We sell cameras and flying toys through large electronics chains, which reopen our prices every year. We need a foldable GPS camera quadcopter for holiday makers who have never flown. It travels in a jacket pocket or day bag, opens by hand without tools, and holds its place outdoors by itself. A small mass keeps owners in the lightest class of drone rules.

The pilot films the horizon or the ground straight below in 1080p, free of rotor shake, and must see at dusk which way the craft faces. It works with our existing hand controller at 2.4 GHz, and sends pictures to a phone over 5 GHz Wi-Fi. It records on a microSD card (15 x 11 x 1 mm). Owners carry spare batteries, swap them in the field and charge them by USB-C. It flies in dry weather, and beginners land hard. Wearing and broken parts should be replaceable with a screwdriver.

| Need | Target or limit |
|---|---|
| Volume | 50,000 a year |
| Take-off mass | under 250 g |
| Folded, rotors fitted | within 160 x 115 x 65 mm |
| Hover time, new full battery | 21 min |
| Mean power in hover | 31 W |
| Full thrust | at least 1.7 times the weight |
| Camera tilt in flight | level to 90° down |
| Rough landing | 7 N sideways on any foot, no damage |
| Freeing the battery | one hand, at most 8 N |
| Air temperature | 0 to 40 °C |
| Cost ex works, with one battery | 60 US dollars |

# The design

**What the brief demands**

Mass rules everything. At 248 g the craft weighs 2.43 N, so each rotor lifts 0.61 N on average in hover. The structural case is the 7 N knock on a foot. Every gram spent on strength comes out of the battery.

**1. Energy and rotors**

Two 1,500 mAh lithium polymer cells in series hold 2 x 3.7 V x 1.5 Ah = 11.1 Wh and weigh 56 g. At 31 W they last 21.5 minutes. A third cell would add 28 g, which the mass limit can't take.

Large, slow rotors save power. Each has two blades that pivot 5 mm from the shaft and reach 68.5 mm further, so it measures 147 mm. A 120 mm rotor would need about 147/120 = 1.22 times the induced power. One 3 mm larger would sweep over the hinge lugs with less than 1 mm of height to spare: the rear tips already pass only about 1.3 mm outside them in plan.

The motors are 9 g outrunners that drive directly. Hover takes about 6.5 mN m at 6,500 rpm. Thrust and torque grow with speed squared, so 9,000 rpm gives (9,000/6,500)² = 1.9 times the weight for 12.5 mN m, within the motor's 13 mN m peak.

**2. Folding into a pocket**

The motors stand about 200 mm apart across the craft, so rigid arms can't meet the 115 mm limit. Arms that fold end to end at one level lose too: in 160 mm each could be only about 66 mm long.

The arms therefore fold on two levels. The front ones (83.5 mm) swing back 120° along the upper flanks, and the rear ones (82 mm) swing forward 124° beneath them. Folded, the craft measures about 140 x 100 x 56 mm with its blades laid back. The price is an order of folding: rear arms first, because the front legs swing through their place.

**3. Hinges that hold without a button**

Each arm turns on a 2 mm steel pin. A foot knock along the arm acts 32.3 mm below the middle of the front pin's hole: 7 N x 32.3 mm = 226 N mm. Held only there, over 2.8 mm, the pin would press on the plastic with 6 x 226 / (2 x 2.8²) = 86 MPa, more than PC-ABS bears. So a 0.6 mm stainless plate holds the upper end in front, and the tray's lug does so behind. The front pin's ends then take about 26 N below and 19 N above.

A release button would add parts and a step for the user. Instead, a spring presses an acetal cam into grooves in a nylon seat. The spring gives 12.1 N/mm x 1.3 mm = 16 N. On 40° flanks at 3.3 mm radius, with friction of 0.2, that holds about 0.065 N m, five times the motor's peak reaction. The grooves lie 6° or more beyond the stops, so the cam keeps pressing the arm home.

**4. Arms, legs and wires**

The arms are PC-ABS channels with 1.1 mm walls. Screwed ABS covers, keyed to the side walls, close them against twist. Three 0.8 mm motor wires run inside, leave by a slot and pass round the knuckle in a groove. A shrunk sleeve, pushed into a fork inboard of each hinge, takes their pull.

The front legs are hollow. The worst bending there is 233 N mm over 74 mm³, or 3 MPa. The left leg holds the 5 GHz antenna and the right one a 31 mm quarter-wave whip for 2.4 GHz, away from the boards. The existing controller's protocol has still to come from the buyer.

**5. A steadier picture for little money**

A three-axis gimbal needs two more motors and their bearings, which neither the cost aim nor the 2 g of spare mass allows. One servo tilts the 1080p camera, and soft mounts lessen the shake.

A servo in line with the tilt axis would reach 26.5 mm from the centre line, but the recess gives 21.2 mm. So it lies behind the head and drives through 28 and 30 teeth. A torsion spring of about 2 to 3.5 mN m takes up the gears' play, against the 8 mN m that the servo is rated for.

The 15 g camera unit rests on four hollow silicone balls. At an estimated 0.36 N/mm each, it bounces at about 49 Hz, so about a quarter of the rotors' 108 Hz shake still passes, and more by the 70 Hz mode. Softer balls have to be tried before release.

**6. A battery that goes in one way**

The pack slides in from the tail on two rails. Its blade contacts lie above its mid-height, so a pack turned over makes no contact. A moulded latch, 16 x 1.3 mm, must lift its hook 0.8 mm, which takes about 4 N on the pad. The case is flame-retardant PC-ABS, welded shut, with 2 mm above the cells for swelling. The pack carries its own charger, fuses and protection, so spares charge outside the craft.

**7. Boards, sky and heat**

The flight board lies on a tray above the pack. The GPS antenna looks up through the plastic roof, and the compass sits in the nose, ahead of the power leads. Holding place in wind has still to be flown. Air enters beside the pack and through the belly, and leaves by louvres in the tail and vents in the flanks. The flight board's 3 W over 55 cm² at about 15 W/m²K mean a rise of 36 K. A folded aluminium fin helps the video module shed its 1.5 W. The module's microSD card stands out only 15 - 11 - 3.8 = 0.2 mm, so the cover needs a finger notch.

A light bar shows the nose, but only from ahead: the dusk need is missed until a tail light of another colour is added. Two round grilles flank it.

**Making**

At 50,000 a year, moulds pay for nearly every plastic piece.

- PC-ABS, injection moulded: hull, top shell, tray, arms, legs, feet and, in a flame-retardant grade, the battery case. Draft is 0.7° on the shells and 1.3° on the arms; notches where mould halves close on each other lean 3°. The top shell needs four side cores and each arm one.
- ABS, injection moulded: covers, pods, grilles, button and most camera parts. The bezel is chrome plated.
- Glass-filled nylon, injection moulded: blades, with edges 0.6 mm thick so that they fill.
- Acetal and nylon, injection moulded: cams, seats, gears and trunnion.
- Polycarbonate, injection moulded: light bar.
- Silicone, pressed: dampers.
- FR4, etched and reflowed: four boards.
- Strip metal, stamped: hinge plates, GPS shield and heat spreader.
- Sheet, die cut: camera window and foot pads.
- Wire, coiled: hinge springs and bias spring.
- Bought: motors, servo, cells, camera, GPS, compass and video modules, antennas, connectors, pins and 57 screws. One 1.7 x 5 mm size does 21 of these joints.

**Assembly and service**

1. Build each arm with its motor, wires, leg or foot, and cover.
2. Press the pins into the hull; add seats, cams, springs and rear arms, and push the rear wires' sleeves into their forks.
3. Solder the battery leads to the flight board on the bench, then lower the tray over the rear pins.
4. Fit the front arms with their seats' cams and springs, push their wire sleeves into the tray's forks, and screw on the hinge plates.
5. Hang the camera unit; fit the GPS and light board.
6. Plug in the video module and close the belly.
7. Close the top shell with four screws from below.
8. Screw on the blades by direction of rotation.
9. Build and weld the pack, then slide it in.

Blades come off with one screw each. Motors and legs are unscrewed from below. Motor wires end in plugs. Owners' spares must be whole arms, since a motor's sleeve is shrunk on.

**Check against the brief**

| Target | Verdict |
|---|---|
| 50,000 a year | Moulding suits it; assembly time has to be worked out |
| Under 250 g | To be tested: 248 g by design, but 1% more on every piece would pass the limit |
| Folded size | Met: about 140 x 100 x 56 mm |
| 21 min hover | Missed: 21.5 min drains the pack; with a tenth kept back it is 19.3 min, a shortfall. The full time takes 31 W x 0.35 h / 0.9 = 12.1 Wh, so before release each cell must hold 1,630 mAh at no more than 28 g, be no larger than now and still feed full thrust; such cells have to be found, may cost more, and suffice only if hover keeps to 31 W |
| 31 W | To be tested; estimate 29 to 34 W; above 31 W the blades must change |
| Thrust 1.7 times weight | To be tested: 1.9 / 1.08 = 1.76 worked out, as the front pair carries 54%; if short, mass must move aft |
| Tilt 0 to 90° | Met in hover, with 9.2 - 8.7 = 0.5 mm to the yoke; missed when the nose dips, so the range must extend above level |
| 7 N on a foot | To be tested: the leg is safe, the stops are in doubt |
| Freeing the battery, 8 N | To be tested: the latch takes about 4 N, but the contacts' grip adds to the pull; past 8 N, it needs looser contacts |
| 0 to 40 °C | To be tested: the video module may reach 83 °C on the ground, so the fin must grow if its rating is lower |
| 60 dollars | Not costed: quotes have to be added up; the single tilt axis, buttonless hinges and shared screws serve it |

Weak spots:

- The open arms' stops bear only about 5.5 mm (front) and 5.2 mm (rear) from the pins, so 7 N square to an arm, nearly 90 mm out, becomes about 115 N and 120 N there. Their walls have to be worked out and, if weak, thickened.
- The rear blade tips run close to the lugs; their gap must be checked at full thrust.
- The vents and wire grooves let water in.
- Nothing senses obstacles.

If only firmware stopped the motors and it hung, turning blades could cut a hand. So the flight board carries a watchdog, a pulse timer that every pass of the control loop must restart. When the pulses end, it switches off all four motor drivers without the firmware. Its delay has to be tested before release, since a false trip in the air drops the craft.

The larger cells are not in the model yet: it still has those of 1,500 mAh.

design.py (build123d, millimetres) builds the pieces and their assembly, and ends with product, the parts list, where each made piece names the folder of its shop programs. Its other words: bodies: what moves as one, the first standing still; joins: how the copies of a body hold; joints: a tree, each at 0 in the pose drawn; stops: copies that meet at the end of a range; couples: gears, screws, belts and cables; followers: pushed along until they touch; springs: their two ends; cables: drawn only; order: each copy with the way it comes from, and how far; show: about six seconds of the product at work; limbs: a latch, tab or flap that bends as part of its piece; yearly: how many are made in a year; spec: the ratings, loads, sizes and flows of such a product; drives: what moves each axis; tools: tool points with their payload; balances: it walks, flies, swims or balances. Part 1 of 3:

FILE: design.py
"""Folding GPS camera quadcopter, 248 g. The nose points to -y, the craft's left side is +x."""
import functools
import math

from build123d import *


# Mouldings and screws
WALL, HULL_WALL, SMALL_WALL, ARM_WALL, RIB, LEAD_IN = 1.2, 1.3, 1.2, 1.1, 1, 0.3
DRAFT, BOSS_DRAFT, ARM_DRAFT, PILOT_DRAFT = 0.7, 1, 1.3, 0.8
CORNER_R, ROOT_R, CRADLE_R = 0.6, 0.4, 0.3  # inside corners between walls, at the roots of ribs and bosses, and in the servo's cradle
SHUT_OFF = 3  # the lean of notches and steps along which a mould's halves close on each other
BOSS, PILOT, CLEAR, HEAD_ROOM = 3.6, 1.35, 1.9, 3.5  # for 1.7 thread-forming screws
SMALL_BOSS, SMALL_PILOT, SMALL_CLEAR, SMALL_HEAD_ROOM = 3.0, 1.1, 1.6, 3.0  # for 1.4 screws

# Body: plans are (x, y, corner radius) from the nose round the left side
FLANK, SHOULDER, SPINE = 23.2, 34.6, 16.3
FRONT_SEAM, REAR_SEAM = 36, 23.6
SEAM_STEP = (1.5, 5)  # y where the seam leaves the front level and reaches the rear one
NOSE_PLAN = [(0, -70, 85), (22.3, -65.6, 4), (24, -59.3, 1.5), (SHOULDER, -54, 4), (SHOULDER, -8, 2), (FLANK, 1, 0.5)]
TAIL_PLAN = [(FLANK, 62.3, 3.5), (0, 64.5, 100)]
# y, then heights of the crown, the spine's edge, the flank and the shoulder
ROOF = [(-74, 51.2, 50.1, 48.4, 46.7), (-55, 52.9, 51.6, 49.3, 47.3), (-33, 54.4, 52.7, 49.8, 47.5), (-10, 55.3, 53.5, 50.3, 47.6),
        (15, 55.7, 54, 50.7, 47.7), (40, 55.7, 54.1, 50.9, 47.8), (68, 55.2, 53.7, 50.7, 47.7)]
# the sloping facets at nose and tail: y, z, slope, and their drop at each x
BROW = (-57, 52.8, 16, [(8, 0.5), (SPINE, 1.7), (24, 2.5), (40, 3.3)])
NAPE = (57.5, 55.4, -24, [(8, 0.3), (SPINE, 1.2), (24, 2.5), (40, 6)])
EDGE_R, CREASE_R = 1.2, 3
SHOULDER_UNDER, SHOULDER_CHAMFER, CHIN_Y, CHIN_SLOPE, CHIN_R = 30.3, (3.2, 2.4), -50, 14, 0.9
RECESS_HALF, RECESS_TOP = 21.2, 33.3
BULKHEAD_Y, FIN_Y = -28.5, -30.3
BELLY, BELLY_CHAMFER, KEEL = 8.7, 3.3, 4.7
KEEL_END = (-5, 2)
FLOOR = BELLY + HULL_WALL
BAR_Z, BAR_SIZE = 43.3, (26, 2.4)
VENT_Z, VENT_SIZE, VENT_YS = 45.7, (7.4, 1.3), (43.8, 52.6)
POD_AT, POD_TURN, POD_SIZE, POD_DEPTH, POD_FLARE, POD_R = (29.4, -58.1, 40.55), 27, (11.4, 11.3), 7.7, 4.4, 2.8
GRILLE_D, GRILLE_PITCH, GRILLE_SEAT, GRILLE_RING = 8.8, 1.1, 1.6, 0.5
GRILLE_GATE_ROOM = 3  # a hole in the grille's seat takes the stub of its gate
BUTTON_Z, BUTTON_SIZE, BUTTON_FLOAT = 42, (8, 3.6), 0.35  # its flange stands off the shell, so that no tolerance holds the key down
SCREW_FLOOR = 1.2
SHELL_SCREWS = [(28, -41.5, 40.6), (26.3, 53, 19.2)]  # x, y, head seat
BELLY_SCREW, BELLY_PEG = (20, -14), (12, -3)
GUIDE_YS, RAIL_X = (-1, 12, 25), 12
TONGUE_H, TONGUE_W, TONGUE_PLAY, NOSE_TONGUE_X, SHOULDER_TONGUE_Y = 2, 2, 0.1, 8, -35.5  # tongues above the seam line up the top shell
# Cooling: air enters beside the pack and through the belly cover, passes the heat sinks and leaves by the tail's louvres and the flanks' vents.
INLET_X, INLET_YS = (18.3, 21.2), [(2, 10.5), (13.5, 23.5)]
LOUVRE_X, LOUVRE_Z, LOUVRE_SIZE, LOUVRE_PITCH, LOUVRES = 12.5, 36.8, (11, 1.8), 3, 5
GRATING_Y, GRATING_SIZE, GRATING_PITCH, GRATING_SLOTS = 22.5, (38, 2.4), 4.8, 7  # bares the pack's floor, on which the cells lie, to the outside air

# Hinges
FRONT_PIVOT, FRONT_Z, FRONT_OPEN, FRONT_FOLD = (29.3, -22), 36.2, -30, 120
REAR_PIVOT, REAR_Z, REAR_OPEN, REAR_FOLD = (33.5, 43), 10, 34.5, 124
KNUCKLE_R, HINGE_GAP = 5.2, 0.2
THRUST_D, THRUST_H = 4.2, 0.2  # the spring presses only this greased boss on the plate or the tray
POCKET_Y, POCKET_TOP = -31.1, 45.1
PIN_D, FRONT_PIN, REAR_PIN = 2, (31.9, 15), (6, 18)  # lower end, length; the tip stands above the knuckle while the spring is still free
KNURL_D, KNURL_L, KNURL_TEETH = 2.2, 2, 12  # straight knurl at the pin's lower end, which cuts into its hole
CAM_BORE, CAM_D, CAM_KEY, CAM_TOP = 6.8, 6.55, (1.6, 0.7), 2.7
GATE_RELIEF = 0.5  # a gate lies this far below a face that runs or seats, so that its stub touches nothing
SEAT_FOOT, SEAT_TOP, SEAT_FLATS, GROOVE_ROOT, GROOVE_SLOPE = -1.5, 1.3, 5, 0.2, 40
OVERRUN = 6  # the grooves lie beyond the arm's stops by twice the keys' play, so that the cam stays on a flank and presses it home
CAM_LIFT = CAM_D / 2 * math.sin(math.radians(OVERRUN)) * math.tan(math.radians(GROOVE_SLOPE))
GROOVE_ANGLE = 180 - REAR_FOLD - 2 * OVERRUN
SPRING_D, SPRING_WIRE, SPRING_COILS, SPRING_FITTED, SPRING_FREE = 5.8, 0.75, 2, 4.8, 6.1  # 16 N, which holds an arm with 0.07 N m
PLATE_Z, PLATE_T, PLATE_SCREWS = 44.9, 0.6, [(25.5, -31), (22.3, -13)]
LUG_PLAN = [(FLANK - 1, 31.8), (38.8, 33.8, 2), (38.8, 48.3, 2), (FLANK - 1, 61.6)]
LUG_END, LUG_UNDER, LUG_Z, LUG_TOP = (FLANK - 0.8, 60), 6.8, 20.4, 26.5
LUG_BAY, SKIRT_YS = (31.7, 60.2), (31.3, 59.45)  # the flank over each lug, and the tray's skirt, at their feet
WIRE_WINDOW, GUARD_YS = (37.6, 48.6, 12.5), (30.6, 49.6)  # y from, y to, sill; a wall keeps the wires' loop out of the pack's bay

# Arms, about their pivots: x along the arm, z from the knuckle's underside
FRONT_ARM = dict(length=83.5, offset=-4, width=10, knuckle=8.7, top=10.6, slope=11, seat=5.1, slot=(2.1, 6.5), side=1, skirt=0)
REAR_ARM = dict(length=82, offset=0, width=7.5, knuckle=10.4, top=10.2, slope=0, seat=3.6, slot=(3.2, 6.8), side=-1, skirt=0.9)
CUP_R, CUP_RIM, CUP_DEPTH, CUP_FLOOR, CUP_RAMP = 9, 2.7, 7, 1.2, 17.5
ROOT_STEP = (19.3, 38)  # where the front arm's top rises behind the shoulder: place and skew
SCOOP = (12.5, 14, 1.1)  # in the rear arm's top: place, radius, depth
SKIRT_START = 15  # where the rear arm's side walls step down
WIRE_SLOT_END, WIRE_GROOVE_R, WIRE_GROOVE_EDGE = 7, 4.4, 1.9  # the slot runs on round the knuckle as a groove
GUSSET_L = 6  # fills the corner between the knuckle and the side wall that meets the stop
COVER_SCREWS, COVER_SEAT = (22, 58), 1.3
COVER_KEYS, COVER_KEY = (14, 40, 66), (1.2, 0.85)  # ribs in the side walls key the cover, which shuts the section against twist
LEG_TOP, LEG_FOOT, LEG_INNER, LEG_LEAN, COLLAR_H = (7.6, 10.8), (6.5, 9.8), 2.8, 0.5, 4
FOOT_TOP, FOOT_SOLE, FOOT_MOUTH, FOOT_H, PAD_T = (6, 8.4), (5.8, 7.8), (5.2, 7.2), 2.2, 1  # short, so that the craft sits a degree nose up
ANTENNA_D, ANTENNA_LS, ANTENNA_AT = 2.2, {1: 24, -1: 31}, (5.5, 3)  # 5 GHz left, 2.4 GHz right; x from the motor, lower end above the ground

# Motors and blades
BELL_D, BELL_Z, MOTOR_H, MOTOR_BASE, MOTOR_PCD = 18.2, 3, 10, (15, 2.4), 10
STATOR_D, STATOR_Z, STATOR_H, COIL_END, BRIDGE_T, SHAFT_D, BEARING = 15, 3.3, 3, 0.7, 2.8, 2, (5, 2)
LEAD_X, LEAD_Z = -6.6, 0.8
BLADE_PIVOT, HUB_D, HUB_H, SHOULDER_D, END_PLAY = 5, 4.8, 3.8, 2.6, 0.1
# span, leading edge (y, z), trailing edge (y, z), thickness; z from the hub's underside
BLADE = [(1, 1.6, 2.6, -1.6, 1.4, 3), (7, 3.8, 3.5, -3.9, 1.2, 1.7), (13, 5.7, 4.1, -8, 0.1, 1.5), (19, 6.2, 4.3, -9.8, -0.7, 1.4), (25, 6.2, 4.3, -9.4, -0.6, 1.3),
         (31, 5.9, 4.3, -8.5, -0.1, 1.3), (37, 5.5, 4.3, -7.6, 0.5, 1.2), (43, 5, 4.3, -6.7, 1.1, 1.2), (49, 4.4, 4.3, -5.8, 1.7, 1.2), (55, 3.7, 4.3, -4.9, 2.3, 1.1),
         (61, 2.9, 4.3, -4, 2.9, 1.1), (67, 2, 4.3, -3.1, 3.5, 1.1), (73, 1, 4.3, -2.2, 4.1, 1.1)]
BLADE_L, TIP_R, TIP_Y = 68.5, 3, -0.55
BLADE_CAMBER = 0.04
BLADE_LAND = 0.6  # the edges are blunt, so that they fill
BLADE_SWING = (-134.5, 138)  # toward the trailing and the leading edge, until the blades meet
# name, arm, side, turns anticlockwise, heading of the blade seats, swing of each blade
ROTORS = [("front left", FRONT_ARM, 1, False, 54, (-5, 3)), ("front right", FRONT_ARM, -1, True, 137, (1, -1)),
          ("rear left", REAR_ARM, 1, True, 131, (-1, 2)), ("rear right", REAR_ARM, -1, False, 57, (4, -4))]

# Camera, about its tilt axis
TILT_AT, TILT_RANGE = (0, -56.5, 20.4), 90
HEAD_SIZE, HEAD_R, HEAD_NOSE, LENS_D = (23, 17.4), 4.4, 9.8, 10.8
BEZEL_SIZE, BEZEL_W, BEZEL_T, FACE_H, WINDOW_D, WINDOW_T = (22, 17), 1.25, 1.3, 1.1, 11.6, 1
HEAD_SCREWS = [(8.3, 3.9), (-8.3, -3.9)]
SENSOR_BOARD, SENSOR_Z = (13, 1), 1.6
SENSOR_PLAY, SENSOR_FLOAT = 0.1, 0.2  # the posts behind it stand clear
CHEEK_R, CHEEK_TAIL_R, CHEEK_X, CHEEK_PEG = 9.4, 8.9, (11.8, 13.2, 18), (7.6, 7.1)
MODULE, GEAR_TEETH, PINION_TEETH, BACKLASH, GEAR_X = 0.5, 30, 28, 0.08, (13.3, 15.8)
GEAR_WEB, GEAR_PRESS, GEAR_FLOAT = 1.3, 0.06, 0.1
MESH = MODULE * (GEAR_TEETH + PINION_TEETH) / 2
MESH_RISE = 7
SERVO_AT = (MESH * math.cos(math.radians(MESH_RISE)), MESH * math.sin(math.radians(MESH_RISE)))
SERVO_X, SERVO_SIZE, SPLINE_D, SPLINE_FLAT = (-5.4, 9.6), (14, 6.4), 3, 1
JOURNAL_D, JOURNAL_PLAY, STUB = 4.5, 0.1, 3
TRUNNION_SEAT, TRUNNION_FLANGE, TRUNNION_SLIT = 6.4, 7.6, 1  # the camera's plug passes the seat, and its lead the slit
# A torsion spring loads the gears one way, with 3.5 N mm level and 1.9 N mm looking down, and so takes up all their play.
BIAS_WIRE, BIAS_R, BIAS_COILS, BIAS_PITCH, BIAS_LEGS, BIAS_PRELOAD = 0.3, 2.8, 4.5, 0.35, (3.8, 8.6), 200
BIAS_POST, BIAS_POST_D = (7.5, 4.75), 1.2  # along and across the cheek
YOKE_Y, YOKE_Z = (9.2, 26.9), (-6.7, 9.5)
YOKE_POSTS = [(11.7, 24.8), (-11.7, 24.8), (-8.2, 11.6)]
# Hollow balls of 30 Shore A, each 0.36 N/mm along and 0.06 N/mm across: the camera's six modes lie at 15 to 70 Hz, the rotors at 108 Hz and over.
DAMPERS, DAMPER_NECK, DAMPER_D, DAMPER_WALL, DAMPER_PLATE_Z = [(15, -55), (16.5, -40.5)], 4.2, 8, 0.5, 42

# Tray and electronics
DECK_Z, DECK_HALF, DECK_Y, DECK_RIB_H = 34.4, 19.5, (-23.2, 59), 1.6
DECK_TOP, WING_Y = DECK_Z + WALL, -17
TRAY_SCREWS = [(20.5, -6.5, DECK_Z), (25.8, 35.4, LUG_Z)]
BOARD_AT, BOARD_SIZE, BOARD_T, BOARD_R, BOARD_HOLES, BOARD_HOLE_D = (0, 33, 39), (38, 52), 1, 1.5, (15.8, 22.8), 1.9
PHASE_X, PHASE_YS, PHASE_PITCH, MOTOR_SOCKET = 16.2, (-11, 9.5), 2, (4.5, 8, 5.5)
DRIVER_X, DRIVER_SIZE, SINK_SIZE = 9.2, (7, 5, 1), (7, 7, 6)
WATCHDOG_AT, WATCHDOG_SIZE = (9.2, -0.8), (2.5, 3.5, 0.85)  # between the left drivers' heat sinks
POWER_PADS = (3, -22.5)
WIRE_D, WIRE_PITCH, SLEEVE_SIZE, SLEEVE_L, FORK_L = 0.8, 1, (3.5, 1.5), 4, 6.6  # a sleeve shrunk on each motor's wires is pushed into a fork inboard of the hinge
FRONT_SLEEVE = (18, -12.5, FRONT_Z + FRONT_ARM["slot"][0] + WIRE_D + WIRE_PITCH)
REAR_SLEEVE = (20.4, 34.1, REAR_Z + REAR_ARM["slot"][0] + WIRE_D + WIRE_PITCH)
# x, y, poles: each 5 V lead has a plug of its own size; the two 3.3 V leads share their supply pins, and the GPS lead is too short for the other socket
SOCKETS = {"GPS": (-9, -22.6, 4), "video": (9.5, -22.6, 5), "compass": (-9, 22.6, 4), "servo": (9, 22.6, 3), "light": (0, 17, 2)}
SOCKET_PIECES = {4: "Signal socket", 5: "Video socket", 3: "Servo socket", 2: "Light socket"}
SOCKET_SIZE, SOCKET_PITCH = (2, 2.9, 4.3), 1  # JST SH: width beyond its poles, depth, height
RADIO_PLUG, KEY_Y = (-16.2, -0.8), 23.9
KEY_BODY, KEY_STEM, KEY_TRAVEL = (4.5, -1.35, 1.2, 3.3), (2, 1.2, 2.05), 0.2  # Alps SKRTLBE010: width, back, front, height; the stem's width, height, tip
GPS_AT, GPS_SIZE, GPS_HOLES, PATCH = (0, -8.5, 45), 26, 11, 18
SHIELD_SIZE, SHIELD_T, SHIELD_Z, SHIELD_HOLE_D = (28, 28), 0.2, 42, 3.9  # it lies on the posts' shoulders, clear of the receiver's parts
COMPASS_AT, COMPASS_SIZE = (0, -45, 50), 9
LIGHT_BOARD_AT, LIGHT_BOARD_SIZE, LIGHT_BOARD_T, LIGHT_BOARD_R, LIGHT_PADS = (0, -61.7, 42.5), (28, 8), 0.8, 0.5, ((-1.3, -2), (1.3, -2))
VIDEO_Y, VIDEO_Z, VIDEO_SIZE, VIDEO_T, CHIP_H = -15.5, 6.6, (32, 22), 0.8, 1.2
VIDEO_SOCKETS = {"camera": (-10.5, -9, 6, 1.2), "board": (10, -9, 5, 2.9), "antenna": (14.2, -7.6, 2.6, 1.2)}  # x, y, length, height
THERMAL_PAD, THERMAL_PAD_Y = (28, 7, 0.5), 5.5
SPREADER_T, SPREADER_R, SPREADER_FOOT, SPREADER_FIN, SPREADER_Y = 0.4, 0.5, (30, 14), (39, 15.5, 22.5), -20.5  # the fin's width, height and height at its ears
CARD_SLOT = 12  # takes a microSD card, 11 x 1
HEADER_Y, HEADER_SCREW, BLADE_PITCH = -20.3, 7.4, 5

# Battery pack
PACK_HALF, PACK_FRONT, PACK_TAIL, PACK_Z, PACK_SEAM, PACK_WALL, PACK_PLAY = 18, -17.6, 71.2, (10.2, 34.2), 29, 1, 0.25
GRIP_YS, GRIP_SIZE = (64.8, 66.6, 68.4), (1, 0.5)  # ribs on the end that stands out of the tail
WELD_STEP, WELD_RIDGE = (0.5, 0.15), (0.44, 0.3)  # widths and heights: the lid's energy director melts into a step in the tub's rim
CELL_SIZE, CELL_Y, CELL_Z = (32, 53, 10), 20.3, PACK_Z[0] + PACK_WALL  # taped flat on the floor, with 2 mm over them to swell
TAB_X, TAB_SIZE, TAB_SLOT, BULKHEAD_HALF = 11.8, (4, 0.2), (4.6, 0.7), 9
LATCH_ROOT, LATCH_HOOK, LATCH_PAD, LATCH_SIZE, HOOK_SIZE = 47.3, 60.8, (64.6, 68.4), (16, 1.3), (10, 1)  # 4 N on the pad frees the hook
LATCH_LIFT, LATCH_PLAY, PAD_DROP = 6, 0.2, 2
LATCH_STOP = 2.2  # its fin meets the charge board, just ahead of the USB-C receptacle, after this lift
CHARGER_AT, CHARGER_SIZE, CHARGER_T = (0, PACK_TAIL - 10.3, 26.35), (32, 17), 1
CHARGER_PADS = [(x, -6.7) for x in (-11.4, -9.2, -7)]  # middle tap, minus, plus
THERMISTOR_SIZE, THERMISTOR_PADS = (0.5, 25, 3.6), [(-1, -7), (-3, -7)]
PROTECTOR_SIZE, PROTECTOR_T, BALANCE_PADS = (30, 20), 0.8, [(-5.8, -6.2), (-5.8, 0), (-1, 3.2)]
PROTECTOR_AT = (0, -10.4, CELL_Z + PROTECTOR_SIZE[1] / 2)
CHARGE_LAMP, LAMP_WINDOW = (9.6, 6.4), (1.6, 2)
USB_SIZE = (9.4, 3.7)  # round a USB-C receptacle's shell, 8.94 x 3.26
PACK_SOCKET, SOCKET_FLANGE, SOCKET_LEAD_IN = (10, 6), 0.8, 0.6


def outline(points, z=0.0, inset=0.0):
    """The closed wire through anticlockwise (x, y, corner radius) points, moved inward by inset."""
    corners = []
    for before, here, after in zip(points[-1:] + points[:-1], points, points[1:] + points[:1]):
        p = Vector(*here[:2], z)
        a, b = (p - Vector(*before[:2], z)).normalized(), (Vector(*after[:2], z) - p).normalized()
        turn = math.atan2(a.cross(b).Z, a.dot(b))
        inward = Vector(-a.Y - b.Y, a.X + b.X).normalized()
        p += inward * (inset / math.cos(turn / 2))
        if len(here) > 2 and here[2]:
            r = max(here[2] - math.copysign(1, turn) * inset, 0.25)
            reach = r * math.tan(abs(turn) / 2)
            corners.append((p - a * reach, p + inward * math.copysign(r / math.cos(turn / 2) - r, turn), p + b * reach))
        else:
            corners.append((p,))
    edges = []
    for corner, following in zip(corners, corners[1:] + corners[:1]):
        if len(corner) == 3:
            edges.append(Edge.make_three_point_arc(*corner))
        edges.append(Edge.make_line(corner[-1], following[0]))
    return Wire(edges)


def taper(height, draft=DRAFT):
    return abs(height) * math.tan(math.radians(draft))


def prism(points, z0, z1, inset=0.0, draft=DRAFT):
    """An outline at z0, drawn to z1 with draft."""
    return Solid.make_loft([outline(points, z0, inset), outline(points, z1, inset + taper(z1 - z0, draft))], ruled=True)


def rectangle(x0, x1, y0, y1, r=0.0):
    return [(x0, y0, r), (x1, y0, r), (x1, y1, r), (x0, y1, r)]


def centred(width, height, r=0.0):
    return rectangle(-width / 2, width / 2, -height / 2, height / 2, r)


def rib(x0, x1, y0, y1, z0, z1, r=0.0, draft=DRAFT):
    """A block that has these sizes at its tip z0 and thickens toward its root z1."""
    return prism(rectangle(x0, x1, y0, y1, r), z0, z1, draft=-draft)


def box(x0, x1, y0, y1, z0, z1):
    return Solid.make_box(x1 - x0, y1 - y0, z1 - z0, Plane((x0, y0, z0)))


def post(x, y, z0, z1, d, draft=BOSS_DRAFT):
    """A round boss or core pin of diameter d at its tip z0, which thickens toward its root z1."""
    plane = Plane((x, y, z0), x_dir=(1, 0, 0), z_dir=(0, 0, math.copysign(1, z1 - z0)))
    return Solid.make_cone(d / 2, d / 2 + taper(z1 - z0, draft), abs(z1 - z0), plane) if draft else Solid.make_cylinder(d / 2, abs(z1 - z0), plane)


def bore(x, y, z0, z1, d):
    return post(x, y, z0, z1, d, 0)


def pilot(x, y, bottom, mouth, d=PILOT):
    """The cored hole of a thread-forming screw, of diameter d at half its depth."""
    return post(x, y, bottom, mouth, d - taper(mouth - bottom, PILOT_DRAFT), PILOT_DRAFT)


def lead_in(x, y, z, d, way=1, size=LEAD_IN):
    """The chamfer at the mouth of a hole that opens upward (1) or downward (-1)."""
    return post(x, y, z - way * (size + 0.1), z + way * 0.05, d - 0.2, 45)


def web_x(x0, x1, y, tip, root, thick=RIB):
    """A rib that runs along x."""
    return rib(x0, x1, y - thick / 2, y + thick / 2, tip, root)


def web_y(x, y0, y1, tip, root, thick=RIB):
    return rib(x - thick / 2, x + thick / 2, y0, y1, tip, root)


def side_view(points, x0, x1):
    """A (y, z) outline drawn from x0 to x1."""
    return Solid.extrude(Face(Wire.make_polygon([(x0, y, z) for y, z in points])), (x1 - x0, 0, 0))


def bay(ys, z0, z1, x0, x1):
    """A block from x0 to x1 that spans ys at its foot z0, and whose ends lean outward toward z1."""
    lean = taper(z1 - z0, SHUT_OFF)
    return side_view([(ys[0], z0), (ys[1], z0), (ys[1] + lean, z1), (ys[0] - lean, z1)], x0, x1)


def whole(half):
    """A plan's left half and its mirror image."""
    return half + [(-p[0], *p[1:]) for p in reversed(half) if p[0]]


def both(*solids):
    return [*solids, *(s.mirror(Plane.YZ) for s in solids)]


def pair(x, y):
    return [(x, y), (-x, y)]


def polar(centre, radius, angle):
    return centre[0] + radius * math.cos(math.radians(angle)), centre[1] + radius * math.sin(math.radians(angle))


def coved(room, end, radius=CORNER_R):
    """A room with the edges of its floor (0) or ceiling (-1) rounded."""
    return room.fillet(radius, room.edges().group_by(Axis.Z)[end])


def room_edges(room, shared, up=1):
    """The edges that so many faces of a room's ceiling (up 1) or floor (-1) share: 1 the rim, 2 the creases."""
    faces = [f.edges() for f in room.faces() if up * f.normal_at().Z > 0.3]
    return [e for e in room.edges() if sum(e in edges for edges in faces) == shared]


def slot(width, height, z0, z1):
    return prism(centred(width, height, height / 2 - 0.02), z0, z1, draft=0)


def cut(*solids):
    add(list(solids), mode=Mode.SUBTRACT)


def inside_corners(part, where=lambda middle: True, longer=2.0):
    """The edges over this length, chosen by their middles, along which two faces meet in a sharp inside corner."""
    sides = {}
    for face in part.faces():
        for edge in face.edges():
            sides.setdefault(edge, []).append((face, edge))
    corners = []
    for edge, ((first, along), *others) in sides.items():
        if others and edge.length > longer and where(middle := edge @ 0.5):
            if first.normal_at(middle).cross(others[0][0].normal_at(middle)).dot(along % 0.5) < -0.5:
                corners.append(edge)
    return corners


FACING_FRONT = Rot(90, 0, 0)  # z to -y, y up
FACING_BACK = Rot(0, 0, 180) * FACING_FRONT
FACING_LEFT = Rot(0, 0, 90) * FACING_FRONT
FACING_RIGHT = Rot(0, 0, -90) * FACING_FRONT
UPSIDE_DOWN = Rot(180, 0, 0)
BODY_PLAN = whole(NOSE_PLAN + TAIL_PLAN)


# ---------------------------------------------------------------- top shell and trim
def roof(wall):
    """All that lies under the crowned spine and its hollow flanks."""
    sections = []
    for y, crown, edge, flank, shoulder in ROOF:
        half = [Vector(x, y, z - wall) for x, z in ((SPINE - wall / 5, edge), (FLANK, flank), (SHOULDER + 1.5, shoulder))]
        other = [Vector(-p.X, p.Y, p.Z) for p in half]
        base = [half[2], Vector(half[2].X, y, 0), Vector(other[2].X, y, 0), other[2]]
        arcs = [other[::-1], (other[0], Vector(0, y, crown - wall), half[0]), half]
        sections.append(Wire([*(Edge.make_three_point_arc(*a) for a in arcs), *(Edge.make_line(p, q) for p, q in zip(base, base[1:]))]))
    return Solid.make_loft(sections)


def facet(sizes, wall):
    """All that lies above the sloping facet at the nose or the tail."""
    y, height, slope, drops = sizes
    curve = [(-x, -z) for x, z in reversed(drops)] + [(0, 0)] + [(x, -z) for x, z in drops]
    line = [Vector(x, -20, z - wall) for x, z in curve]
    lid = [line[-1], Vector(line[-1].X, -20, 15), Vector(line[0].X, -20, 15), line[0]]
    section = Face(Wire([Edge.make_spline(line), *(Edge.make_line(p, q) for p, q in zip(lid, lid[1:]))]))
    return Pos(0, y, height) * Rot(slope, 0, 0) * Solid.extrude(section, (0, 40, 0))


def shell_walls(inset, z0=REAR_SEAM, plan=BODY_PLAN):
    return prism(plan, z0, 60, inset + taper(z0 - REAR_SEAM) * math.copysign(1, z0 - REAR_SEAM))


def top_edges(solid, shared):
    """The edges that so many upward faces share: 1 the rim, 2 the creases round the foremost and hindmost faces."""
    tops = ShapeList(f for f in solid.faces() if f.normal_at().Z > 0.5).sort_by(Axis.Y)
    return [e for f in (tops if shared == 1 else (tops[0], tops[-1])) for e in f.edges() if sum(e in g.edges() for g in tops) == shared]


@functools.cache
def shell_skin():
    with BuildPart() as skin:
        add(roof(0))
        fillet([e for e in skin.edges() if e.length > 100 and abs(abs(e.center().X) - SPINE) < 0.5], CREASE_R)
        add(shell_walls(-1.4), mode=Mode.INTERSECT)
        cut(facet(BROW, 0), facet(NAPE, 0))
        fillet(top_edges(skin.part, 2), CREASE_R)
        add(shell_walls(0, REAR_SEAM - 1), mode=Mode.INTERSECT)
        fillet(top_edges(skin.part, 1), EDGE_R)
    return skin.part.solid()


@functools.cache
def shell_room():
    plan = [(x, y, r + CORNER_R * (r < 3 and abs(x) == SHOULDER)) for x, y, r in BODY_PLAN]  # fuller in the shoulders' tight corners
    with BuildPart() as room:
        add(roof(WALL * 1.05))
        fillet([e for e in room.edges() if e.length > 100 and abs(abs(e.center().X) - SPINE) < 0.5], CREASE_R - WALL)
        add(shell_walls(-1.4, REAR_SEAM - 3), mode=Mode.INTERSECT)
        cut(facet(BROW, WALL * 1.05), facet(NAPE, WALL * 1.15))
        fillet(top_edges(room.part, 2), CREASE_R - WALL)
        add(shell_walls(HULL_WALL, REAR_SEAM - 2, plan), mode=Mode.INTERSECT)
        fillet(top_edges(room.part, 1), CORNER_R)
    return room.part.solid()


def pod_place(side):
    return Pos(side * POD_AT[0], *POD_AT[1:]) * Rot(0, 0, side * POD_TURN) * FACING_FRONT


def pod_body(inset=0.0, front=0.0, back=-POD_DEPTH - 0.5):
    """The left pod along its own z; its outer side flares into the shoulder."""
    sections = []
    for z in (front, back):
        x, y = (size / 2 - z * 0.013 for size in POD_SIZE)
        flared = POD_SIZE[0] / 2 - z * POD_FLARE / POD_DEPTH - 0.2 * inset
        lean = taper(y, SHUT_OFF)
        sections.append(outline([(-x - lean, -y, 1.5), (flared, -y, 1.5), (flared, y, POD_R), (lean - x, y, POD_R)], z, inset))
    return Solid.make_loft(sections, ruled=True)


def pod_span(play=0.0):
    """The room from ahead of the pod to its back face, which leans like the notch in the shell."""
    lean, back = taper(10, SHUT_OFF), -POD_DEPTH - play
    return side_view([(-10, back - lean), (10, back + lean), (10, 3 - lean), (-10, 3 + lean)], -20, 20)


def pod_notch():
    side, top, under = POD_SIZE[0] / 2 + 0.05, POD_SIZE[1] / 2 + 0.13, -8
    section = [(-side - taper(under, SHUT_OFF), under), (14, under), (13, top), (taper(top, SHUT_OFF) - side, top, POD_R)]
    return pod_place(1) * (prism(section, 5, -POD_DEPTH - 2, draft=0).rotate(Axis.X, DRAFT) & pod_span(0.1)).solid()


def pod_sill():
    drop = POD_SIZE[1] / 2 + 0.15
    reach = taper(drop, SHUT_OFF) + 0.1
    return Pos(POD_AT) * Rot(0, 0, POD_TURN) * prism(rectangle(-POD_SIZE[0] / 2 - reach, 14, -3, POD_DEPTH + reach), -drop, 0, draft=-SHUT_OFF)


def arm_pocket():
    return prism(rectangle(FLANK + 0.6, 42, POCKET_Y, SEAM_STEP[0] - 0.8), POCKET_TOP, FRONT_SEAM - 1, draft=-SHUT_OFF)


def pack_mouth(z0, z1):
    return prism(rectangle(-PACK_HALF - PACK_PLAY, PACK_HALF + PACK_PLAY, 56, 68), z0, z1, draft=-SHUT_OFF)


def shell_slides():
    """The side cores of the light bar's slot, the button's hole with the louvres, and the vents, each with its pull."""
    vents = Compound([Pos(FLANK, y, VENT_Z) * FACING_LEFT * slot(*VENT_SIZE, -2, 40) for y in VENT_YS])
    louvres = both(*(Pos(LOUVRE_X, 60, LOUVRE_Z + k * LOUVRE_PITCH) * FACING_BACK * slot(*LOUVRE_SIZE, 0, 26) for k in range(LOUVRES)))
    tail = Compound([Pos(0, 61, BUTTON_Z) * FACING_BACK * slot(*BUTTON_SIZE, 0, 25), *louvres])
    return [(Pos(0, -64, BAR_Z) * FACING_FRONT * slot(*BAR_SIZE, 0, 25), "-Y"), (tail, "+Y"), (vents, "+X"), (vents.mirror(Plane.YZ), "-X")]


def under_seam(reach=80):
    return side_view([(-reach - 20, -20), (reach, -20), (reach, REAR_SEAM), (SEAM_STEP[1], REAR_SEAM), (SEAM_STEP[0], FRONT_SEAM), (-reach - 20, FRONT_SEAM)], -reach, reach)


def lug_cap():
    cap = prism(LUG_PLAN, REAR_SEAM, LUG_TOP)
    return cap.fillet(0.9, [e for e in cap.edges().group_by(Axis.Z)[-1] if e.center().X > FLANK])


def make_top_shell():
    (front_x, front_y, seat), (rear_x, rear_y, _) = SHELL_SCREWS
    with BuildPart() as shell:
        add(shell_skin())
        add(both(lug_cap()))
        cut(shell_room(), *both(coved(prism([(FLANK, 33.1, 0.8), (37.7, 34.8, 1), (37.7, 47.8, 1), (FLANK, 59.3, 0.8)], REAR_SEAM - 1, LUG_TOP - WALL), -1)))
        cut(under_seam())
        cut(*both(arm_pocket()), *both(pod_notch()), pack_mouth(PACK_Z[1] + PACK_PLAY, REAR_SEAM - 1))
        cut(*(s for core, _ in shell_slides() for s in core.solids()))
        # screw bosses, and three notched ribs that carry the compass and set its heading
        (_, y, z), reach = COMPASS_AT, COMPASS_SIZE / 2 + 1.6
        hanging = both(post(front_x, front_y, seat + SCREW_FLOOR, 52, BOSS - 0.2), web_y(3, y - reach, y + reach, z - 0.8, 56, HULL_WALL))
        hanging.append(web_x(-reach, reach, y, z - 0.8, 56, HULL_WALL))
        add([(s & roof(WALL / 2)).solid() for s in hanging])
        cut(Pos(COMPASS_AT) * prism(centred(COMPASS_SIZE + 0.1, COMPASS_SIZE + 0.1), 0, -1, draft=-15))
        add(both(post(rear_x, rear_y, LUG_Z + WALL, LUG_TOP - 0.5, BOSS)))
        cut(*both(pilot(front_x, front_y, seat + 6.6, seat), pilot(rear_x, rear_y, LUG_TOP - 0.95, LUG_Z + 1)))
    return shell.part


def make_left_pod():
    with BuildPart() as pod:
        add(pod_body())
        add(pod_span(), mode=Mode.INTERSECT)
        fillet(pod.edges().group_by(Axis.Z)[-1], 0.5)
        cut(pod_body(SMALL_WALL, -GRILLE_SEAT - RIB, -POD_DEPTH - 1))
        cut(post(0, 0, -GRILLE_SEAT, 1, GRILLE_D + 0.1), lead_in(0, 0, 0, GRILLE_D + 0.1, size=GRILLE_RING))
        cut(post(0, 0, -GRILLE_SEAT - RIB, -GRILLE_SEAT, GRILLE_GATE_ROOM))
    return pod.part


def make_right_pod():
    with BuildPart() as pod:
        add(make_left_pod())
        mirror(about=Plane.YZ, mode=Mode.REPLACE)
    return pod.part


def make_grille():
    with BuildPart() as grille:
        Cylinder(GRILLE_D / 2, 1.2, align=(Align.CENTER, Align.CENTER, Align.MIN))
        with BuildSketch(Plane.XY.offset(1.2)):
            with Locations(Rot(0, 0, 45)):
                with Locations([p for p in GridLocations(GRILLE_PITCH, GRILLE_PITCH, 7, 7).local_locations if p.position.length < GRILLE_D / 2 - 0.7]):
                    Rectangle(0.7, 0.7)
        extrude(amount=-0.3, mode=Mode.SUBTRACT)
    return grille.part


LIGHT_BAR_PLACE = Pos(0, -66, BAR_Z) * FACING_FRONT


def make_light_bar():
    local = lambda inset: LIGHT_BAR_PLACE.inverse() * shell_walls(inset)
    with BuildPart() as bar:
        add(slot(BAR_SIZE[0] - 0.15, BAR_SIZE[1] - 0.15, -4, 4) & local(-0.1))
        add(prism(centred(BAR_SIZE[0] + 3, BAR_SIZE[1] + 2.4, 1), -4, 4, draft=0) & local(HULL_WALL))  # flange
        cut(local(HULL_WALL + 1))
    return bar.part


BUTTON_PLACE = Pos(0, 61.9, BUTTON_Z) * FACING_BACK
KEY_TIP = BOARD_AT[1] + KEY_Y + KEY_STEM[2]


def make_power_button():
    with BuildPart() as button:
        add(slot(BUTTON_SIZE[0] - 0.4, BUTTON_SIZE[1] - 0.4, -BUTTON_FLOAT, 2.4))
        fillet(button.edges().group_by(Axis.Z)[-1], 0.4)
        add(prism(centred(BUTTON_SIZE[0] + 2, BUTTON_SIZE[1] + 1.6, 1), 0.15 - BUTTON_FLOAT, 0.15 - BUTTON_FLOAT - SMALL_WALL, draft=0))
        add(post(0, 0, KEY_TIP - BUTTON_PLACE.position.Y, -1, 2.4))
    return button.part


# ---------------------------------------------------------------- lower body, belly cover and tray
FUSELAGE_PLAN = whole([(FLANK, FIN_Y), *TAIL_PLAN])


def belly(wall):
    """All that lies above the belly, whose long edges are chamfered behind the keel."""
    sections = []
    for y, chamfer_size in ((-40, 0.1), (KEEL_END[0], 0.1), (KEEL_END[1], BELLY_CHAMFER), (70, BELLY_CHAMFER)):
        x, z = FLANK - 0.3 - chamfer_size - wall * 0.41, BELLY + wall
        sections.append(Wire.make_polygon([(x, y, z), (x + 30, y, z + 30), (-x - 30, y, z + 30), (-x, y, z)]))
    return Solid.make_loft(sections, ruled=True)


def chin(wall):
    rise = lambda y: SHOULDER_UNDER + wall + (CHIN_Y - y) * math.tan(math.radians(CHIN_SLOPE))
    return side_view([(-80, rise(-80)), (-80, 20), (CHIN_Y + 10, 20), (CHIN_Y + 10, rise(CHIN_Y + 10))], -50, 50)


def shoulder_chamfer(wall):
    (run, rise), z = SHOULDER_CHAMFER, SHOULDER_UNDER + 1.25 * wall
    section = Face(Wire.make_polygon([(SHOULDER - 2 * run, -80, z - rise), (SHOULDER + run, -80, z - rise), (SHOULDER + run, -80, z + 2 * rise)]))
    return both(Solid.extrude(section, (0, 90, 0)))


def camera_recess(ceiling=0.0, side=0.0):
    return prism(rectangle(-RECESS_HALF, RECESS_HALF, -80, BULKHEAD_Y, 0), RECESS_TOP + ceiling, 0, -side, draft=-DRAFT)


def rear_stop_block():
    """The wedge behind the rear knuckle, on which the open arm stops."""
    face = polar(REAR_PIVOT, REAR_ARM["width"] / 2, REAR_OPEN + 90)
    plan = [(FLANK - 0.8, WIRE_WINDOW[1]), (31, WIRE_WINDOW[1]), polar(face, 3, REAR_OPEN), polar(face, 6.4, REAR_OPEN), LUG_END]
    return prism(plan, REAR_Z - HINGE_GAP, LUG_Z).cut(post(*REAR_PIVOT, REAR_Z - 1, LUG_Z + 1, 2 * KNUCKLE_R + 0.5))


def front_stop_wall():
    face, (x, y) = polar(FRONT_PIVOT, FRONT_ARM["width"] / 2, FRONT_OPEN - 90), PLATE_SCREWS[0]
    tip, heel = polar(face, 7.1, FRONT_OPEN), polar(face, 4, FRONT_OPEN)
    plan = [(x, y - 0.7), (tip[0], y - 0.7), tip, heel, (heel[0] - 1.3, y + 0.7), (x, y + 0.7)]
    return prism(plan, SHOULDER_UNDER + 0.5, PLATE_Z - 0.3, -taper(FRONT_Z - SHOULDER_UNDER - 0.5))


def seat_heading(arm):
    """The left seat's flats lie midway between its two grooves."""
    return FRONT_OPEN - OVERRUN - GROOVE_ANGLE / 2 if arm is FRONT_ARM else REAR_OPEN + OVERRUN + GROOVE_ANGLE / 2


def seat_pocket(pivot, z, arm):
    flats = box(-5, 5, -SEAT_FLATS / 2 - 0.05, SEAT_FLATS / 2 + 0.05, SEAT_FOOT, 0)
    return Pos(*pivot, z) * Rot(0, 0, seat_heading(arm)) * (bore(0, 0, SEAT_FOOT, 0, CAM_D + 0.1) & flats).solid()


def wall_notches():
    """Where the tray's lugs and the rear motor wires pass the side wall."""
    return [rib(FLANK - 3, FLANK + 2, LUG_PLAN[0][1] - 0.2, 59.4, LUG_Z, REAR_SEAM + 1), rib(FLANK - 3, FLANK + 2, *WIRE_WINDOW, LUG_Z + 0.5)]


def air_inlets():
    return both(*(prism(rectangle(*INLET_X, *ys, 1), BELLY - 1, FLOOR + 3, draft=0) for ys in INLET_YS))


def tongue(web, seam):
    """Of a web that rises above the seam, what lies within the wall below it and within the top shell above it, where it ends in a lead-in."""
    inset = HULL_WALL + taper(seam - REAR_SEAM) + TONGUE_PLAY
    room = Solid.make_loft([outline(BODY_PLAN, seam + z, inset + more) for z, more in ((-1, 0), (TONGUE_H / 2, 0.02), (TONGUE_H + 0.1, 0.5))], ruled=True)
    return (web & room.fuse(prism(BODY_PLAN, seam, 0, WALL / 2))).solid()


def sleeve_room(x, y, z):
    """The pocket of a fork, which pinches the wires' sleeve, and the narrower slot in its two ends, which only the wires pass."""
    half, length, under, top = SLEEVE_SIZE[1] / 2 - 0.03, SLEEVE_L / 2 + 0.1, z - SLEEVE_SIZE[0] / 2, z + SLEEVE_SIZE[0] / 2
    pocket = rectangle(x - half, x + half, y - length, y + length)
    wires = box(x - WIRE_PITCH / 2, x + WIRE_PITCH / 2, y - FORK_L, y + FORK_L, under, top + 1)
    return prism(pocket, under, top, draft=0).fuse(prism(pocket, top - 0.6, top + 0.1, draft=-20), wires)


def hull_room(shoulders):
    """The lower body's inside: the shallow nose and the deep fuselage, their corners rounded."""
    recess = camera_recess(WALL, HULL_WALL)
    with BuildPart() as nose:
        add(prism(shoulders, FRONT_SEAM + 1, SHOULDER_UNDER + WALL, HULL_WALL))
        cut(chin(WALL))
        fillet(room_edges(nose.part, 1, up=-1), CORNER_R)
        cut(*shoulder_chamfer(WALL), recess)
        fillet([e for e in nose.edges() if RECESS_HALF < abs(e.center().X) < FLANK and CHIN_Y < e.center().Y < BULKHEAD_Y and e.center().Z < RECESS_TOP], CORNER_R)
    with BuildPart() as room:
        add(prism(FUSELAGE_PLAN, FRONT_SEAM + 1, 0, HULL_WALL) & belly(HULL_WALL))
        cut(recess)
        fillet([e for e in room.edges() if e.center().Z < RECESS_TOP and e.center().Y < KEEL_END[0]], CORNER_R)
        add(nose.part)
    return room.part

def make_lower_body():
    shoulders = whole(NOSE_PLAN[:-1] + [NOSE_PLAN[-1][:2]])
    lug, recess = [(16, 31), *LUG_PLAN[1:3], LUG_END, (16, LUG_END[1])], camera_recess()
    with BuildPart() as body:
        add(prism(shoulders, FRONT_SEAM, SHOULDER_UNDER))
        cut(chin(0))
        fillet([e for e in body.faces().filter_by(lambda f: -0.99 < f.normal_at().Z < -0.9).edges() if e.center().Y < CHIN_Y - 1], CHIN_R)
        cut(*shoulder_chamfer(0))
        add(prism(FUSELAGE_PLAN, FRONT_SEAM, 0) & belly(0))
        cut(recess.fillet(CORNER_R, recess.edges() - recess.edges().group_by(Axis.Z)[0]))
        add(under_seam(), mode=Mode.INTERSECT)
        # rear lugs, cored from below
        flank = prism(FUSELAGE_PLAN, REAR_Z - HINGE_GAP, REAR_SEAM, -0.05) & bay(LUG_BAY, REAR_Z - HINGE_GAP, REAR_SEAM + 1, lug[0][0], 30)  # drawn upward, unlike the lug
        add(both(prism(lug, REAR_Z - HINGE_GAP, LUG_UNDER), flank.solid(), rear_stop_block()))
        cut(*both(coved(prism(lug, LUG_UNDER - 1, REAR_Z - HINGE_GAP - WALL, HULL_WALL), -1).cut(bore(*REAR_PIVOT, 0, 12, 9.4), bore(*SHELL_SCREWS[1][:2], 0, 12, 6))))
        cut(hull_room(shoulders))
        cut(pack_mouth(FLOOR, REAR_SEAM + 1), *both(*wall_notches()))
        cut(*both(pod_sill()))
        # hinge bosses, stops and posts
        inside = SHOULDER_UNDER + 0.5
        add(both(*(s.cut(*shoulder_chamfer(WALL / 2)).solid() for s in (post(*FRONT_PIVOT, FRONT_Z - HINGE_GAP, inside, 9), front_stop_wall()))))
        outside = box(FLANK - 0.8, 40, -30, 0, 0, inside)
        add(both(post(*PLATE_SCREWS[0], PLATE_Z, inside, 3.8), post(*PLATE_SCREWS[1], PLATE_Z, FLOOR - 0.5, 3.7).cut(outside).solid()))
        add(both(post(*REAR_PIVOT, REAR_PIN[0] - RIB, LUG_UNDER + 0.5, 5)))
        (fx, fy, fz), (rx, ry, rz) = TRAY_SCREWS
        add(both(post(fx, fy, fz, FLOOR - 0.5, BOSS).fuse(rib(fx, FLANK - 0.8, fy - 1.4, fy + 1.4, inside, FLOOR - 0.5)) & belly(WALL / 2)))
        # the folded rear arm stops on the end of this web, ahead of its wire slot
        fold_stop = REAR_PIVOT[0] - REAR_ARM["width"] / 2 - taper(rz - 1 - REAR_Z) + 0.05
        add(both(post(rx, ry, rz, REAR_Z - 0.7, BOSS), web_x(FLANK - 0.8, fold_stop, ry, rz - 1, REAR_Z - 0.7, HULL_WALL)))
        # the pack's rails and guides, the guard and the fork of the rear wires, and the shell's tongues
        guide, (x, y, z) = PACK_HALF + PACK_PLAY + 0.1, REAR_SLEEVE
        add(both(side_view([(-5.5, FLOOR - 0.5), (62, FLOOR - 0.5), (62, FLOOR), (60, PACK_Z[0]), (-5.5, PACK_Z[0])], RAIL_X - WALL / 2, RAIL_X + WALL / 2)))
        add(both(*(tongue(web_x(guide, FLANK - 0.8, v, REAR_SEAM + TONGUE_H, BELLY + 0.5, HULL_WALL), REAR_SEAM) & belly(WALL / 2) for v in GUIDE_YS)))
        fillet(inside_corners(body.part, lambda p: GUIDE_YS[0] < p.Y < GUIDE_YS[-1] + 1 and FLOOR + 5 < p.Z < REAR_SEAM and guide < abs(p.X) < FLANK - 1, 10), ROOT_R)
        fork = rib(guide + 0.5, FLANK - 1, y - FORK_L / 2, y + FORK_L / 2, z + SLEEVE_SIZE[0] / 2, BELLY + 0.5).cut(sleeve_room(x, y, z))
        add(both(*(s & belly(WALL / 2) for s in (web_y(guide + WALL / 2, *GUARD_YS, LUG_Z - 3, BELLY + 0.5, WALL), fork))))
        add(both(tongue(web_y(NOSE_TONGUE_X, -72, -64.6, FRONT_SEAM + TONGUE_H, RECESS_TOP + 1.5, TONGUE_W), FRONT_SEAM),
                 tongue(web_x(SHOULDER - 3.6, SHOULDER + 1, SHOULDER_TONGUE_Y, FRONT_SEAM + TONGUE_H, inside, TONGUE_W), FRONT_SEAM).cut(*shoulder_chamfer(WALL / 2))))
        add(both(post(*SHELL_SCREWS[0][:2], SHELL_SCREWS[0][2] + SCREW_FLOOR, inside, HEAD_ROOM + 2.4), post(*BELLY_SCREW, BELLY + 6, BELLY + 0.5, SMALL_BOSS + 0.3)))
        x, y, z = LIGHT_BOARD_SIZE[0] / 2, LIGHT_BOARD_AT[1] - LIGHT_BOARD_T / 2, LIGHT_BOARD_AT[2] - LIGHT_BOARD_SIZE[1] / 2
        add(both(rib(x - 1, x + 1.1, y - 1.5, y + 1.5, z + 2.8, RECESS_TOP + 1)))
        cut(box(-x - 0.1, x + 0.1, y - 0.5, y + 0.5, z, z + 4))
        # holes and windows
        for pivot, level, arm, pin in ((FRONT_PIVOT, FRONT_Z, FRONT_ARM, FRONT_PIN), (REAR_PIVOT, REAR_Z, REAR_ARM, REAR_PIN)):
            cut(*both(seat_pocket(pivot, level, arm), bore(*pivot, pin[0], level, PIN_D), lead_in(*pivot, level + SEAT_FOOT, PIN_D)))
        for x, y, seat in SHELL_SCREWS:
            cut(*both(post(x, y, seat, seat - 14, HEAD_ROOM), bore(x, y, seat, seat + 1.5, CLEAR)))
        cut(*both(*(pilot(x, y, PLATE_Z - 5.5, PLATE_Z) for x, y in PLATE_SCREWS), *(pilot(x, y, z - 5.5, z) for x, y, z in TRAY_SCREWS)))
        cut(*both(post(31.1, 50.9, REAR_Z + 1, LUG_Z + 1, 1.8), post(23.9, 56.6, REAR_Z + 2, LUG_Z + 1, 1.5), pilot(*BELLY_SCREW, BELLY + 5, BELLY, SMALL_PILOT), bore(*BELLY_PEG, BELLY - 1, FLOOR + 1, 1.6)))
        cut(*both(*(bore(x, y, RECESS_TOP - 1, RECESS_TOP + 2, DAMPER_NECK) for x, y in DAMPERS)))
        cut(prism(whole([(11.8, -48.5, 1.5), (11.8, -35.2, 1), (15.5, -35.2, 1), (15.5, BULKHEAD_Y - 0.01)]), RECESS_TOP - 1, RECESS_TOP + 2, draft=0))
        foot, fin = SPREADER_FOOT[0] / 2 + 1, SPREADER_FIN[0] / 2 + 0.6
        cut(prism(whole([(fin, -26.8, 1), (fin, -18, 1), (foot, -18, 1), (foot, -5.8, 1)]), BELLY - 1, FLOOR + 1, draft=0))
        cut(prism(rectangle(-HOOK_SIZE[0] / 2 - 1, HOOK_SIZE[0] / 2 + 1, LATCH_HOOK - 5.5, LATCH_HOOK + LATCH_PLAY, 0.6), BELLY - 1, FLOOR + 1, draft=0))
        cut(*air_inlets())
        with BuildSketch(Plane.XY.offset(BELLY)):
            with Locations((0, GRATING_Y)):
                with GridLocations(GRATING_PITCH, 1, GRATING_SLOTS, 1):
                    SlotOverall(*GRATING_SIZE, rotation=90)
        extrude(amount=HULL_WALL + 0.1, mode=Mode.SUBTRACT)
    return body.part


def keel(wall):
    """The belly cover's outside, or its room."""
    top, side = BELLY + bool(wall), FLANK - 0.4 - wall
    profile = side_view([(FIN_Y + wall + 0.1, KEEL + wall), (KEEL_END[0] - wall / 4, KEEL + wall), (KEEL_END[1] - wall * 1.3, BELLY - 0.9 + wall * 0.7),
                         (KEEL_END[1] - wall * 1.25, top), (FIN_Y + wall, top)], -30, 30)
    edge = [(side - BELLY_CHAMFER + wall * 0.6, KEEL + wall - 0.1), (side - 0.05, KEEL + BELLY_CHAMFER + wall * 0.4 - 0.1), (side, top + 0.1)]
    section = Face(Wire.make_polygon([(x, -40, z) for x, z in edge + [(-x, z) for x, z in reversed(edge)]]))
    return (profile & Solid.extrude(section, (0, 50, 0))).solid()


def card_slot():
    return box(-CARD_SLOT / 2, CARD_SLOT / 2, FIN_Y - 1, FIN_Y + 1.3, VIDEO_Z + VIDEO_T, BELLY + 1)


def make_belly_cover():
    (x, y), pitch = (size / 2 + 0.05 for size in VIDEO_SIZE), 3.2
    with BuildPart() as cover:  # screws, vents, ribs and card slot
        add(keel(0))
        cut(keel(1), card_slot())
        add([(s & keel(0.4)).solid() for s in both(post(*BELLY_SCREW, BELLY, KEEL, SMALL_HEAD_ROOM + 2), post(*BELLY_PEG, BELLY, KEEL, 2.6))])
        add(both(bore(*BELLY_PEG, BELLY, BELLY + 1, 1.5)))
        cut(*both(post(*BELLY_SCREW, BELLY - 1.1, KEEL - 1, SMALL_HEAD_ROOM), bore(*BELLY_SCREW, KEEL, BELLY + 1, SMALL_CLEAR)))
        # notched ribs locate the video module and hold it off the vents
        ribs = both(web_y(3.5 * pitch, FIN_Y + 0.6, VIDEO_Y + y - 1, VIDEO_Z + VIDEO_T, KEEL + 0.5), web_x(x - 1.5, x + 1.2, VIDEO_Y + 7, VIDEO_Z + VIDEO_T, KEEL + 0.5))
        add([s.cut(prism(rectangle(-x, x, VIDEO_Y - y, VIDEO_Y + y), VIDEO_Z, VIDEO_Z + 1, draft=-15)) for s in ribs])
        with BuildSketch(Plane.XY.offset(KEEL)):
            with Locations((0, VIDEO_Y - 3.5)):
                with GridLocations(pitch, 1, 9, 1):
                    SlotOverall(18.5, 1.5, rotation=90)
            with Locations(pair(x + 1.2, VIDEO_Y - 7.5)):
                SlotOverall(10.5, 1.8, rotation=90)
        extrude(amount=1.2, mode=Mode.SUBTRACT)
    return cover.part


def board_holes():
    return [(x, BOARD_AT[1] + y) for sign in (1, -1) for x, y in pair(BOARD_HOLES[0], sign * BOARD_HOLES[1])]


def gps_holes():
    return [(x, GPS_AT[1] + y) for sign in (1, -1) for x, y in pair(GPS_HOLES, sign * GPS_HOLES)]


TRAY_LUG_PLAN = [(DECK_HALF - 0.6, 31.8), (FLANK + 0.5, 31.98), *LUG_PLAN[1:3], (25.3, 58.95), (DECK_HALF - 0.6, 58.95)]


def make_tray():
    guide = PACK_HALF + PACK_PLAY
    (fx, fy, _), (rx, ry, _) = TRAY_SCREWS
    with BuildPart() as tray:
        add(prism(rectangle(-DECK_HALF, DECK_HALF, *DECK_Y, 1.5), DECK_Z, DECK_TOP, draft=0))
        # the floor and the back wall of each front arm's pocket
        wing = prism(whole(NOSE_PLAN[:-1] + [NOSE_PLAN[-1][:2]]), DECK_Z, DECK_TOP, HULL_WALL + 0.15, draft=0) & box(DECK_HALF - 1, SHOULDER, WING_Y, 0, 0, 50)
        add(both(wing.solid().cut(bore(*PLATE_SCREWS[1], DECK_Z, DECK_TOP, 4.4)).solid(), web_y(FLANK - 0.3, PLATE_SCREWS[1][1] + 2.4, -1.5, PLATE_Z - 0.3, DECK_TOP)))
        # each edge rib deepens into the skirt that carries the rear lug
        haunch = side_view([(0, DECK_TOP), (0, DECK_Z - 2.9), (22, DECK_Z - 2.9), (33, DECK_Z - 7), (33, DECK_TOP)], 0, 30)
        add(both((prism(rectangle(PACK_HALF + 0.1, DECK_HALF, 0.5, 33), DECK_Z, LUG_Z, draft=BOSS_DRAFT) & haunch).solid()))
        skirt = Wire.make_polygon([(x, 20, z) for x, z in ((guide, DECK_Z + 0.5), (guide + 0.17, LUG_Z), (DECK_HALF + 0.17, LUG_Z), (DECK_HALF, DECK_Z + 0.5))])
        add(both((Solid.extrude(Face(skirt), (0, 50, 0)) & bay(SKIRT_YS, LUG_Z, DECK_TOP, 0, 30)).solid()))
        add(both(prism(TRAY_LUG_PLAN, LUG_Z, REAR_SEAM).cut(prism([(DECK_HALF + 0.3, 33), (37.7, 34.8, 1), (37.7, 47.8, 1), (24.9, 57.9), (DECK_HALF + 0.3, 57.9)],
                                                                  REAR_SEAM + 1, LUG_Z + WALL))))
        add(both(post(*REAR_PIVOT, REAR_SEAM, LUG_Z + 0.5, 4.2), post(HEADER_SCREW, HEADER_Y, DECK_Z - 3, DECK_Z + 0.5, BOSS)))
        # the top shell bears on this rib on both sides of the pin
        add(both(web_x(DECK_HALF - 0.5, LUG_PLAN[1][0] - 0.6, REAR_PIVOT[1], REAR_SEAM, LUG_Z + 0.5, WALL)))
        x, y, z = FRONT_SLEEVE
        fork = web_y(x, y - FORK_L / 2, y + FORK_L / 2, z + SLEEVE_SIZE[0] / 2, DECK_Z + 0.5, SLEEVE_SIZE[1] + 2.2)
        add(both(fork.cut(sleeve_room(x, y, z))))
        add([post(x, y, BOARD_AT[2], DECK_Z + 0.5, BOSS) for x, y in board_holes()] + [post(x, y, GPS_AT[2], DECK_Z + 0.5, BOSS) for x, y in gps_holes()])
        # two cross ribs tie the skirts against the hinge springs' push
        add([web_x(-BOARD_HOLES[0], BOARD_HOLES[0], BOARD_AT[1] + BOARD_HOLES[1], DECK_TOP + DECK_RIB_H, DECK_Z + 0.5),
             web_x(0.5 - DECK_HALF, DECK_HALF - 0.5, BOARD_AT[1], DECK_TOP + DECK_RIB_H, DECK_Z + 0.5)])
        add([web_y(x, y - BOSS / 2 - 0.9, y + BOSS / 2 + 0.9, SHIELD_Z, DECK_Z + 0.5) for x, y in gps_holes()])
        cut(*(pilot(x, y, DECK_Z, BOARD_AT[2]) for x, y in board_holes()), *(pilot(x, y, GPS_AT[2] - 5, GPS_AT[2]) for x, y in gps_holes()))
        cut(*both(bore(*REAR_PIVOT, LUG_Z, REAR_SEAM, PIN_D + 0.1), lead_in(*REAR_PIVOT, LUG_Z, PIN_D + 0.1, -1), bore(fx, fy, DECK_Z - 1, DECK_TOP + 1, CLEAR), bore(rx, ry, LUG_Z, REAR_SEAM, CLEAR),
                  bore(*SHELL_SCREWS[1][:2], LUG_Z, REAR_SEAM, CLEAR), pilot(HEADER_SCREW, HEADER_Y, DECK_Z - 3, DECK_TOP)))
        cut(box(-5.1, 5.1, DECK_Y[0] - 1, HEADER_Y + 2.35, DECK_Z - 1, DECK_TOP + 1))
        with BuildSketch(Plane.XY.offset(DECK_Z)):  # lightening windows
            with Locations((0, BOARD_AT[1])):
                with GridLocations(17.5, 20.5, 2, 2):
                    RectangleRounded(15.5, 18.5, 2)
            with Locations((0, BOARD_AT[1] - BOARD_HOLES[1] - 1)):
                RectangleRounded(25, 5, 2)
            with Locations((0, GPS_AT[1] + 0.3)):
                RectangleRounded(29, 14.5, 2)
        extrude(amount=WALL, mode=Mode.SUBTRACT)
    return tray.part


# ---------------------------------------------------------------- hinges
def hinge_plate_plan():
    """Corner points and radii round the pin and the two screws, about the pin."""
    return [(-6.4, -11.7, 2.4), (-1.2, -11.7, 2.4), (3.6, -2, 3), (3.6, 2, 3), (-4.6, 11.7, 2.4), (-9.9, 11.7, 2.4)]


def hinge_plate_holes():
    return [(0, 0, PIN_D + 0.1)] + [(x - FRONT_PIVOT[0], y - FRONT_PIVOT[1], CLEAR) for x, y in PLATE_SCREWS]


def make_hinge_plate():
    with BuildPart() as plate:
        add(prism(hinge_plate_plan(), 0, PLATE_T, draft=0))
        for x, y, d in hinge_plate_holes():
            with Locations((x, y)):
                Hole(d / 2)
    return plate.part


def vee(z0, z1):
    """The detent's V along x, between two heights."""
    half = lambda z: (z - GROOVE_ROOT) / math.tan(math.radians(GROOVE_SLOPE))
    return side_view([(-half(z0), z0), (half(z0), z0), (half(z1), z1), (-half(z1), z1)], -4, 4)
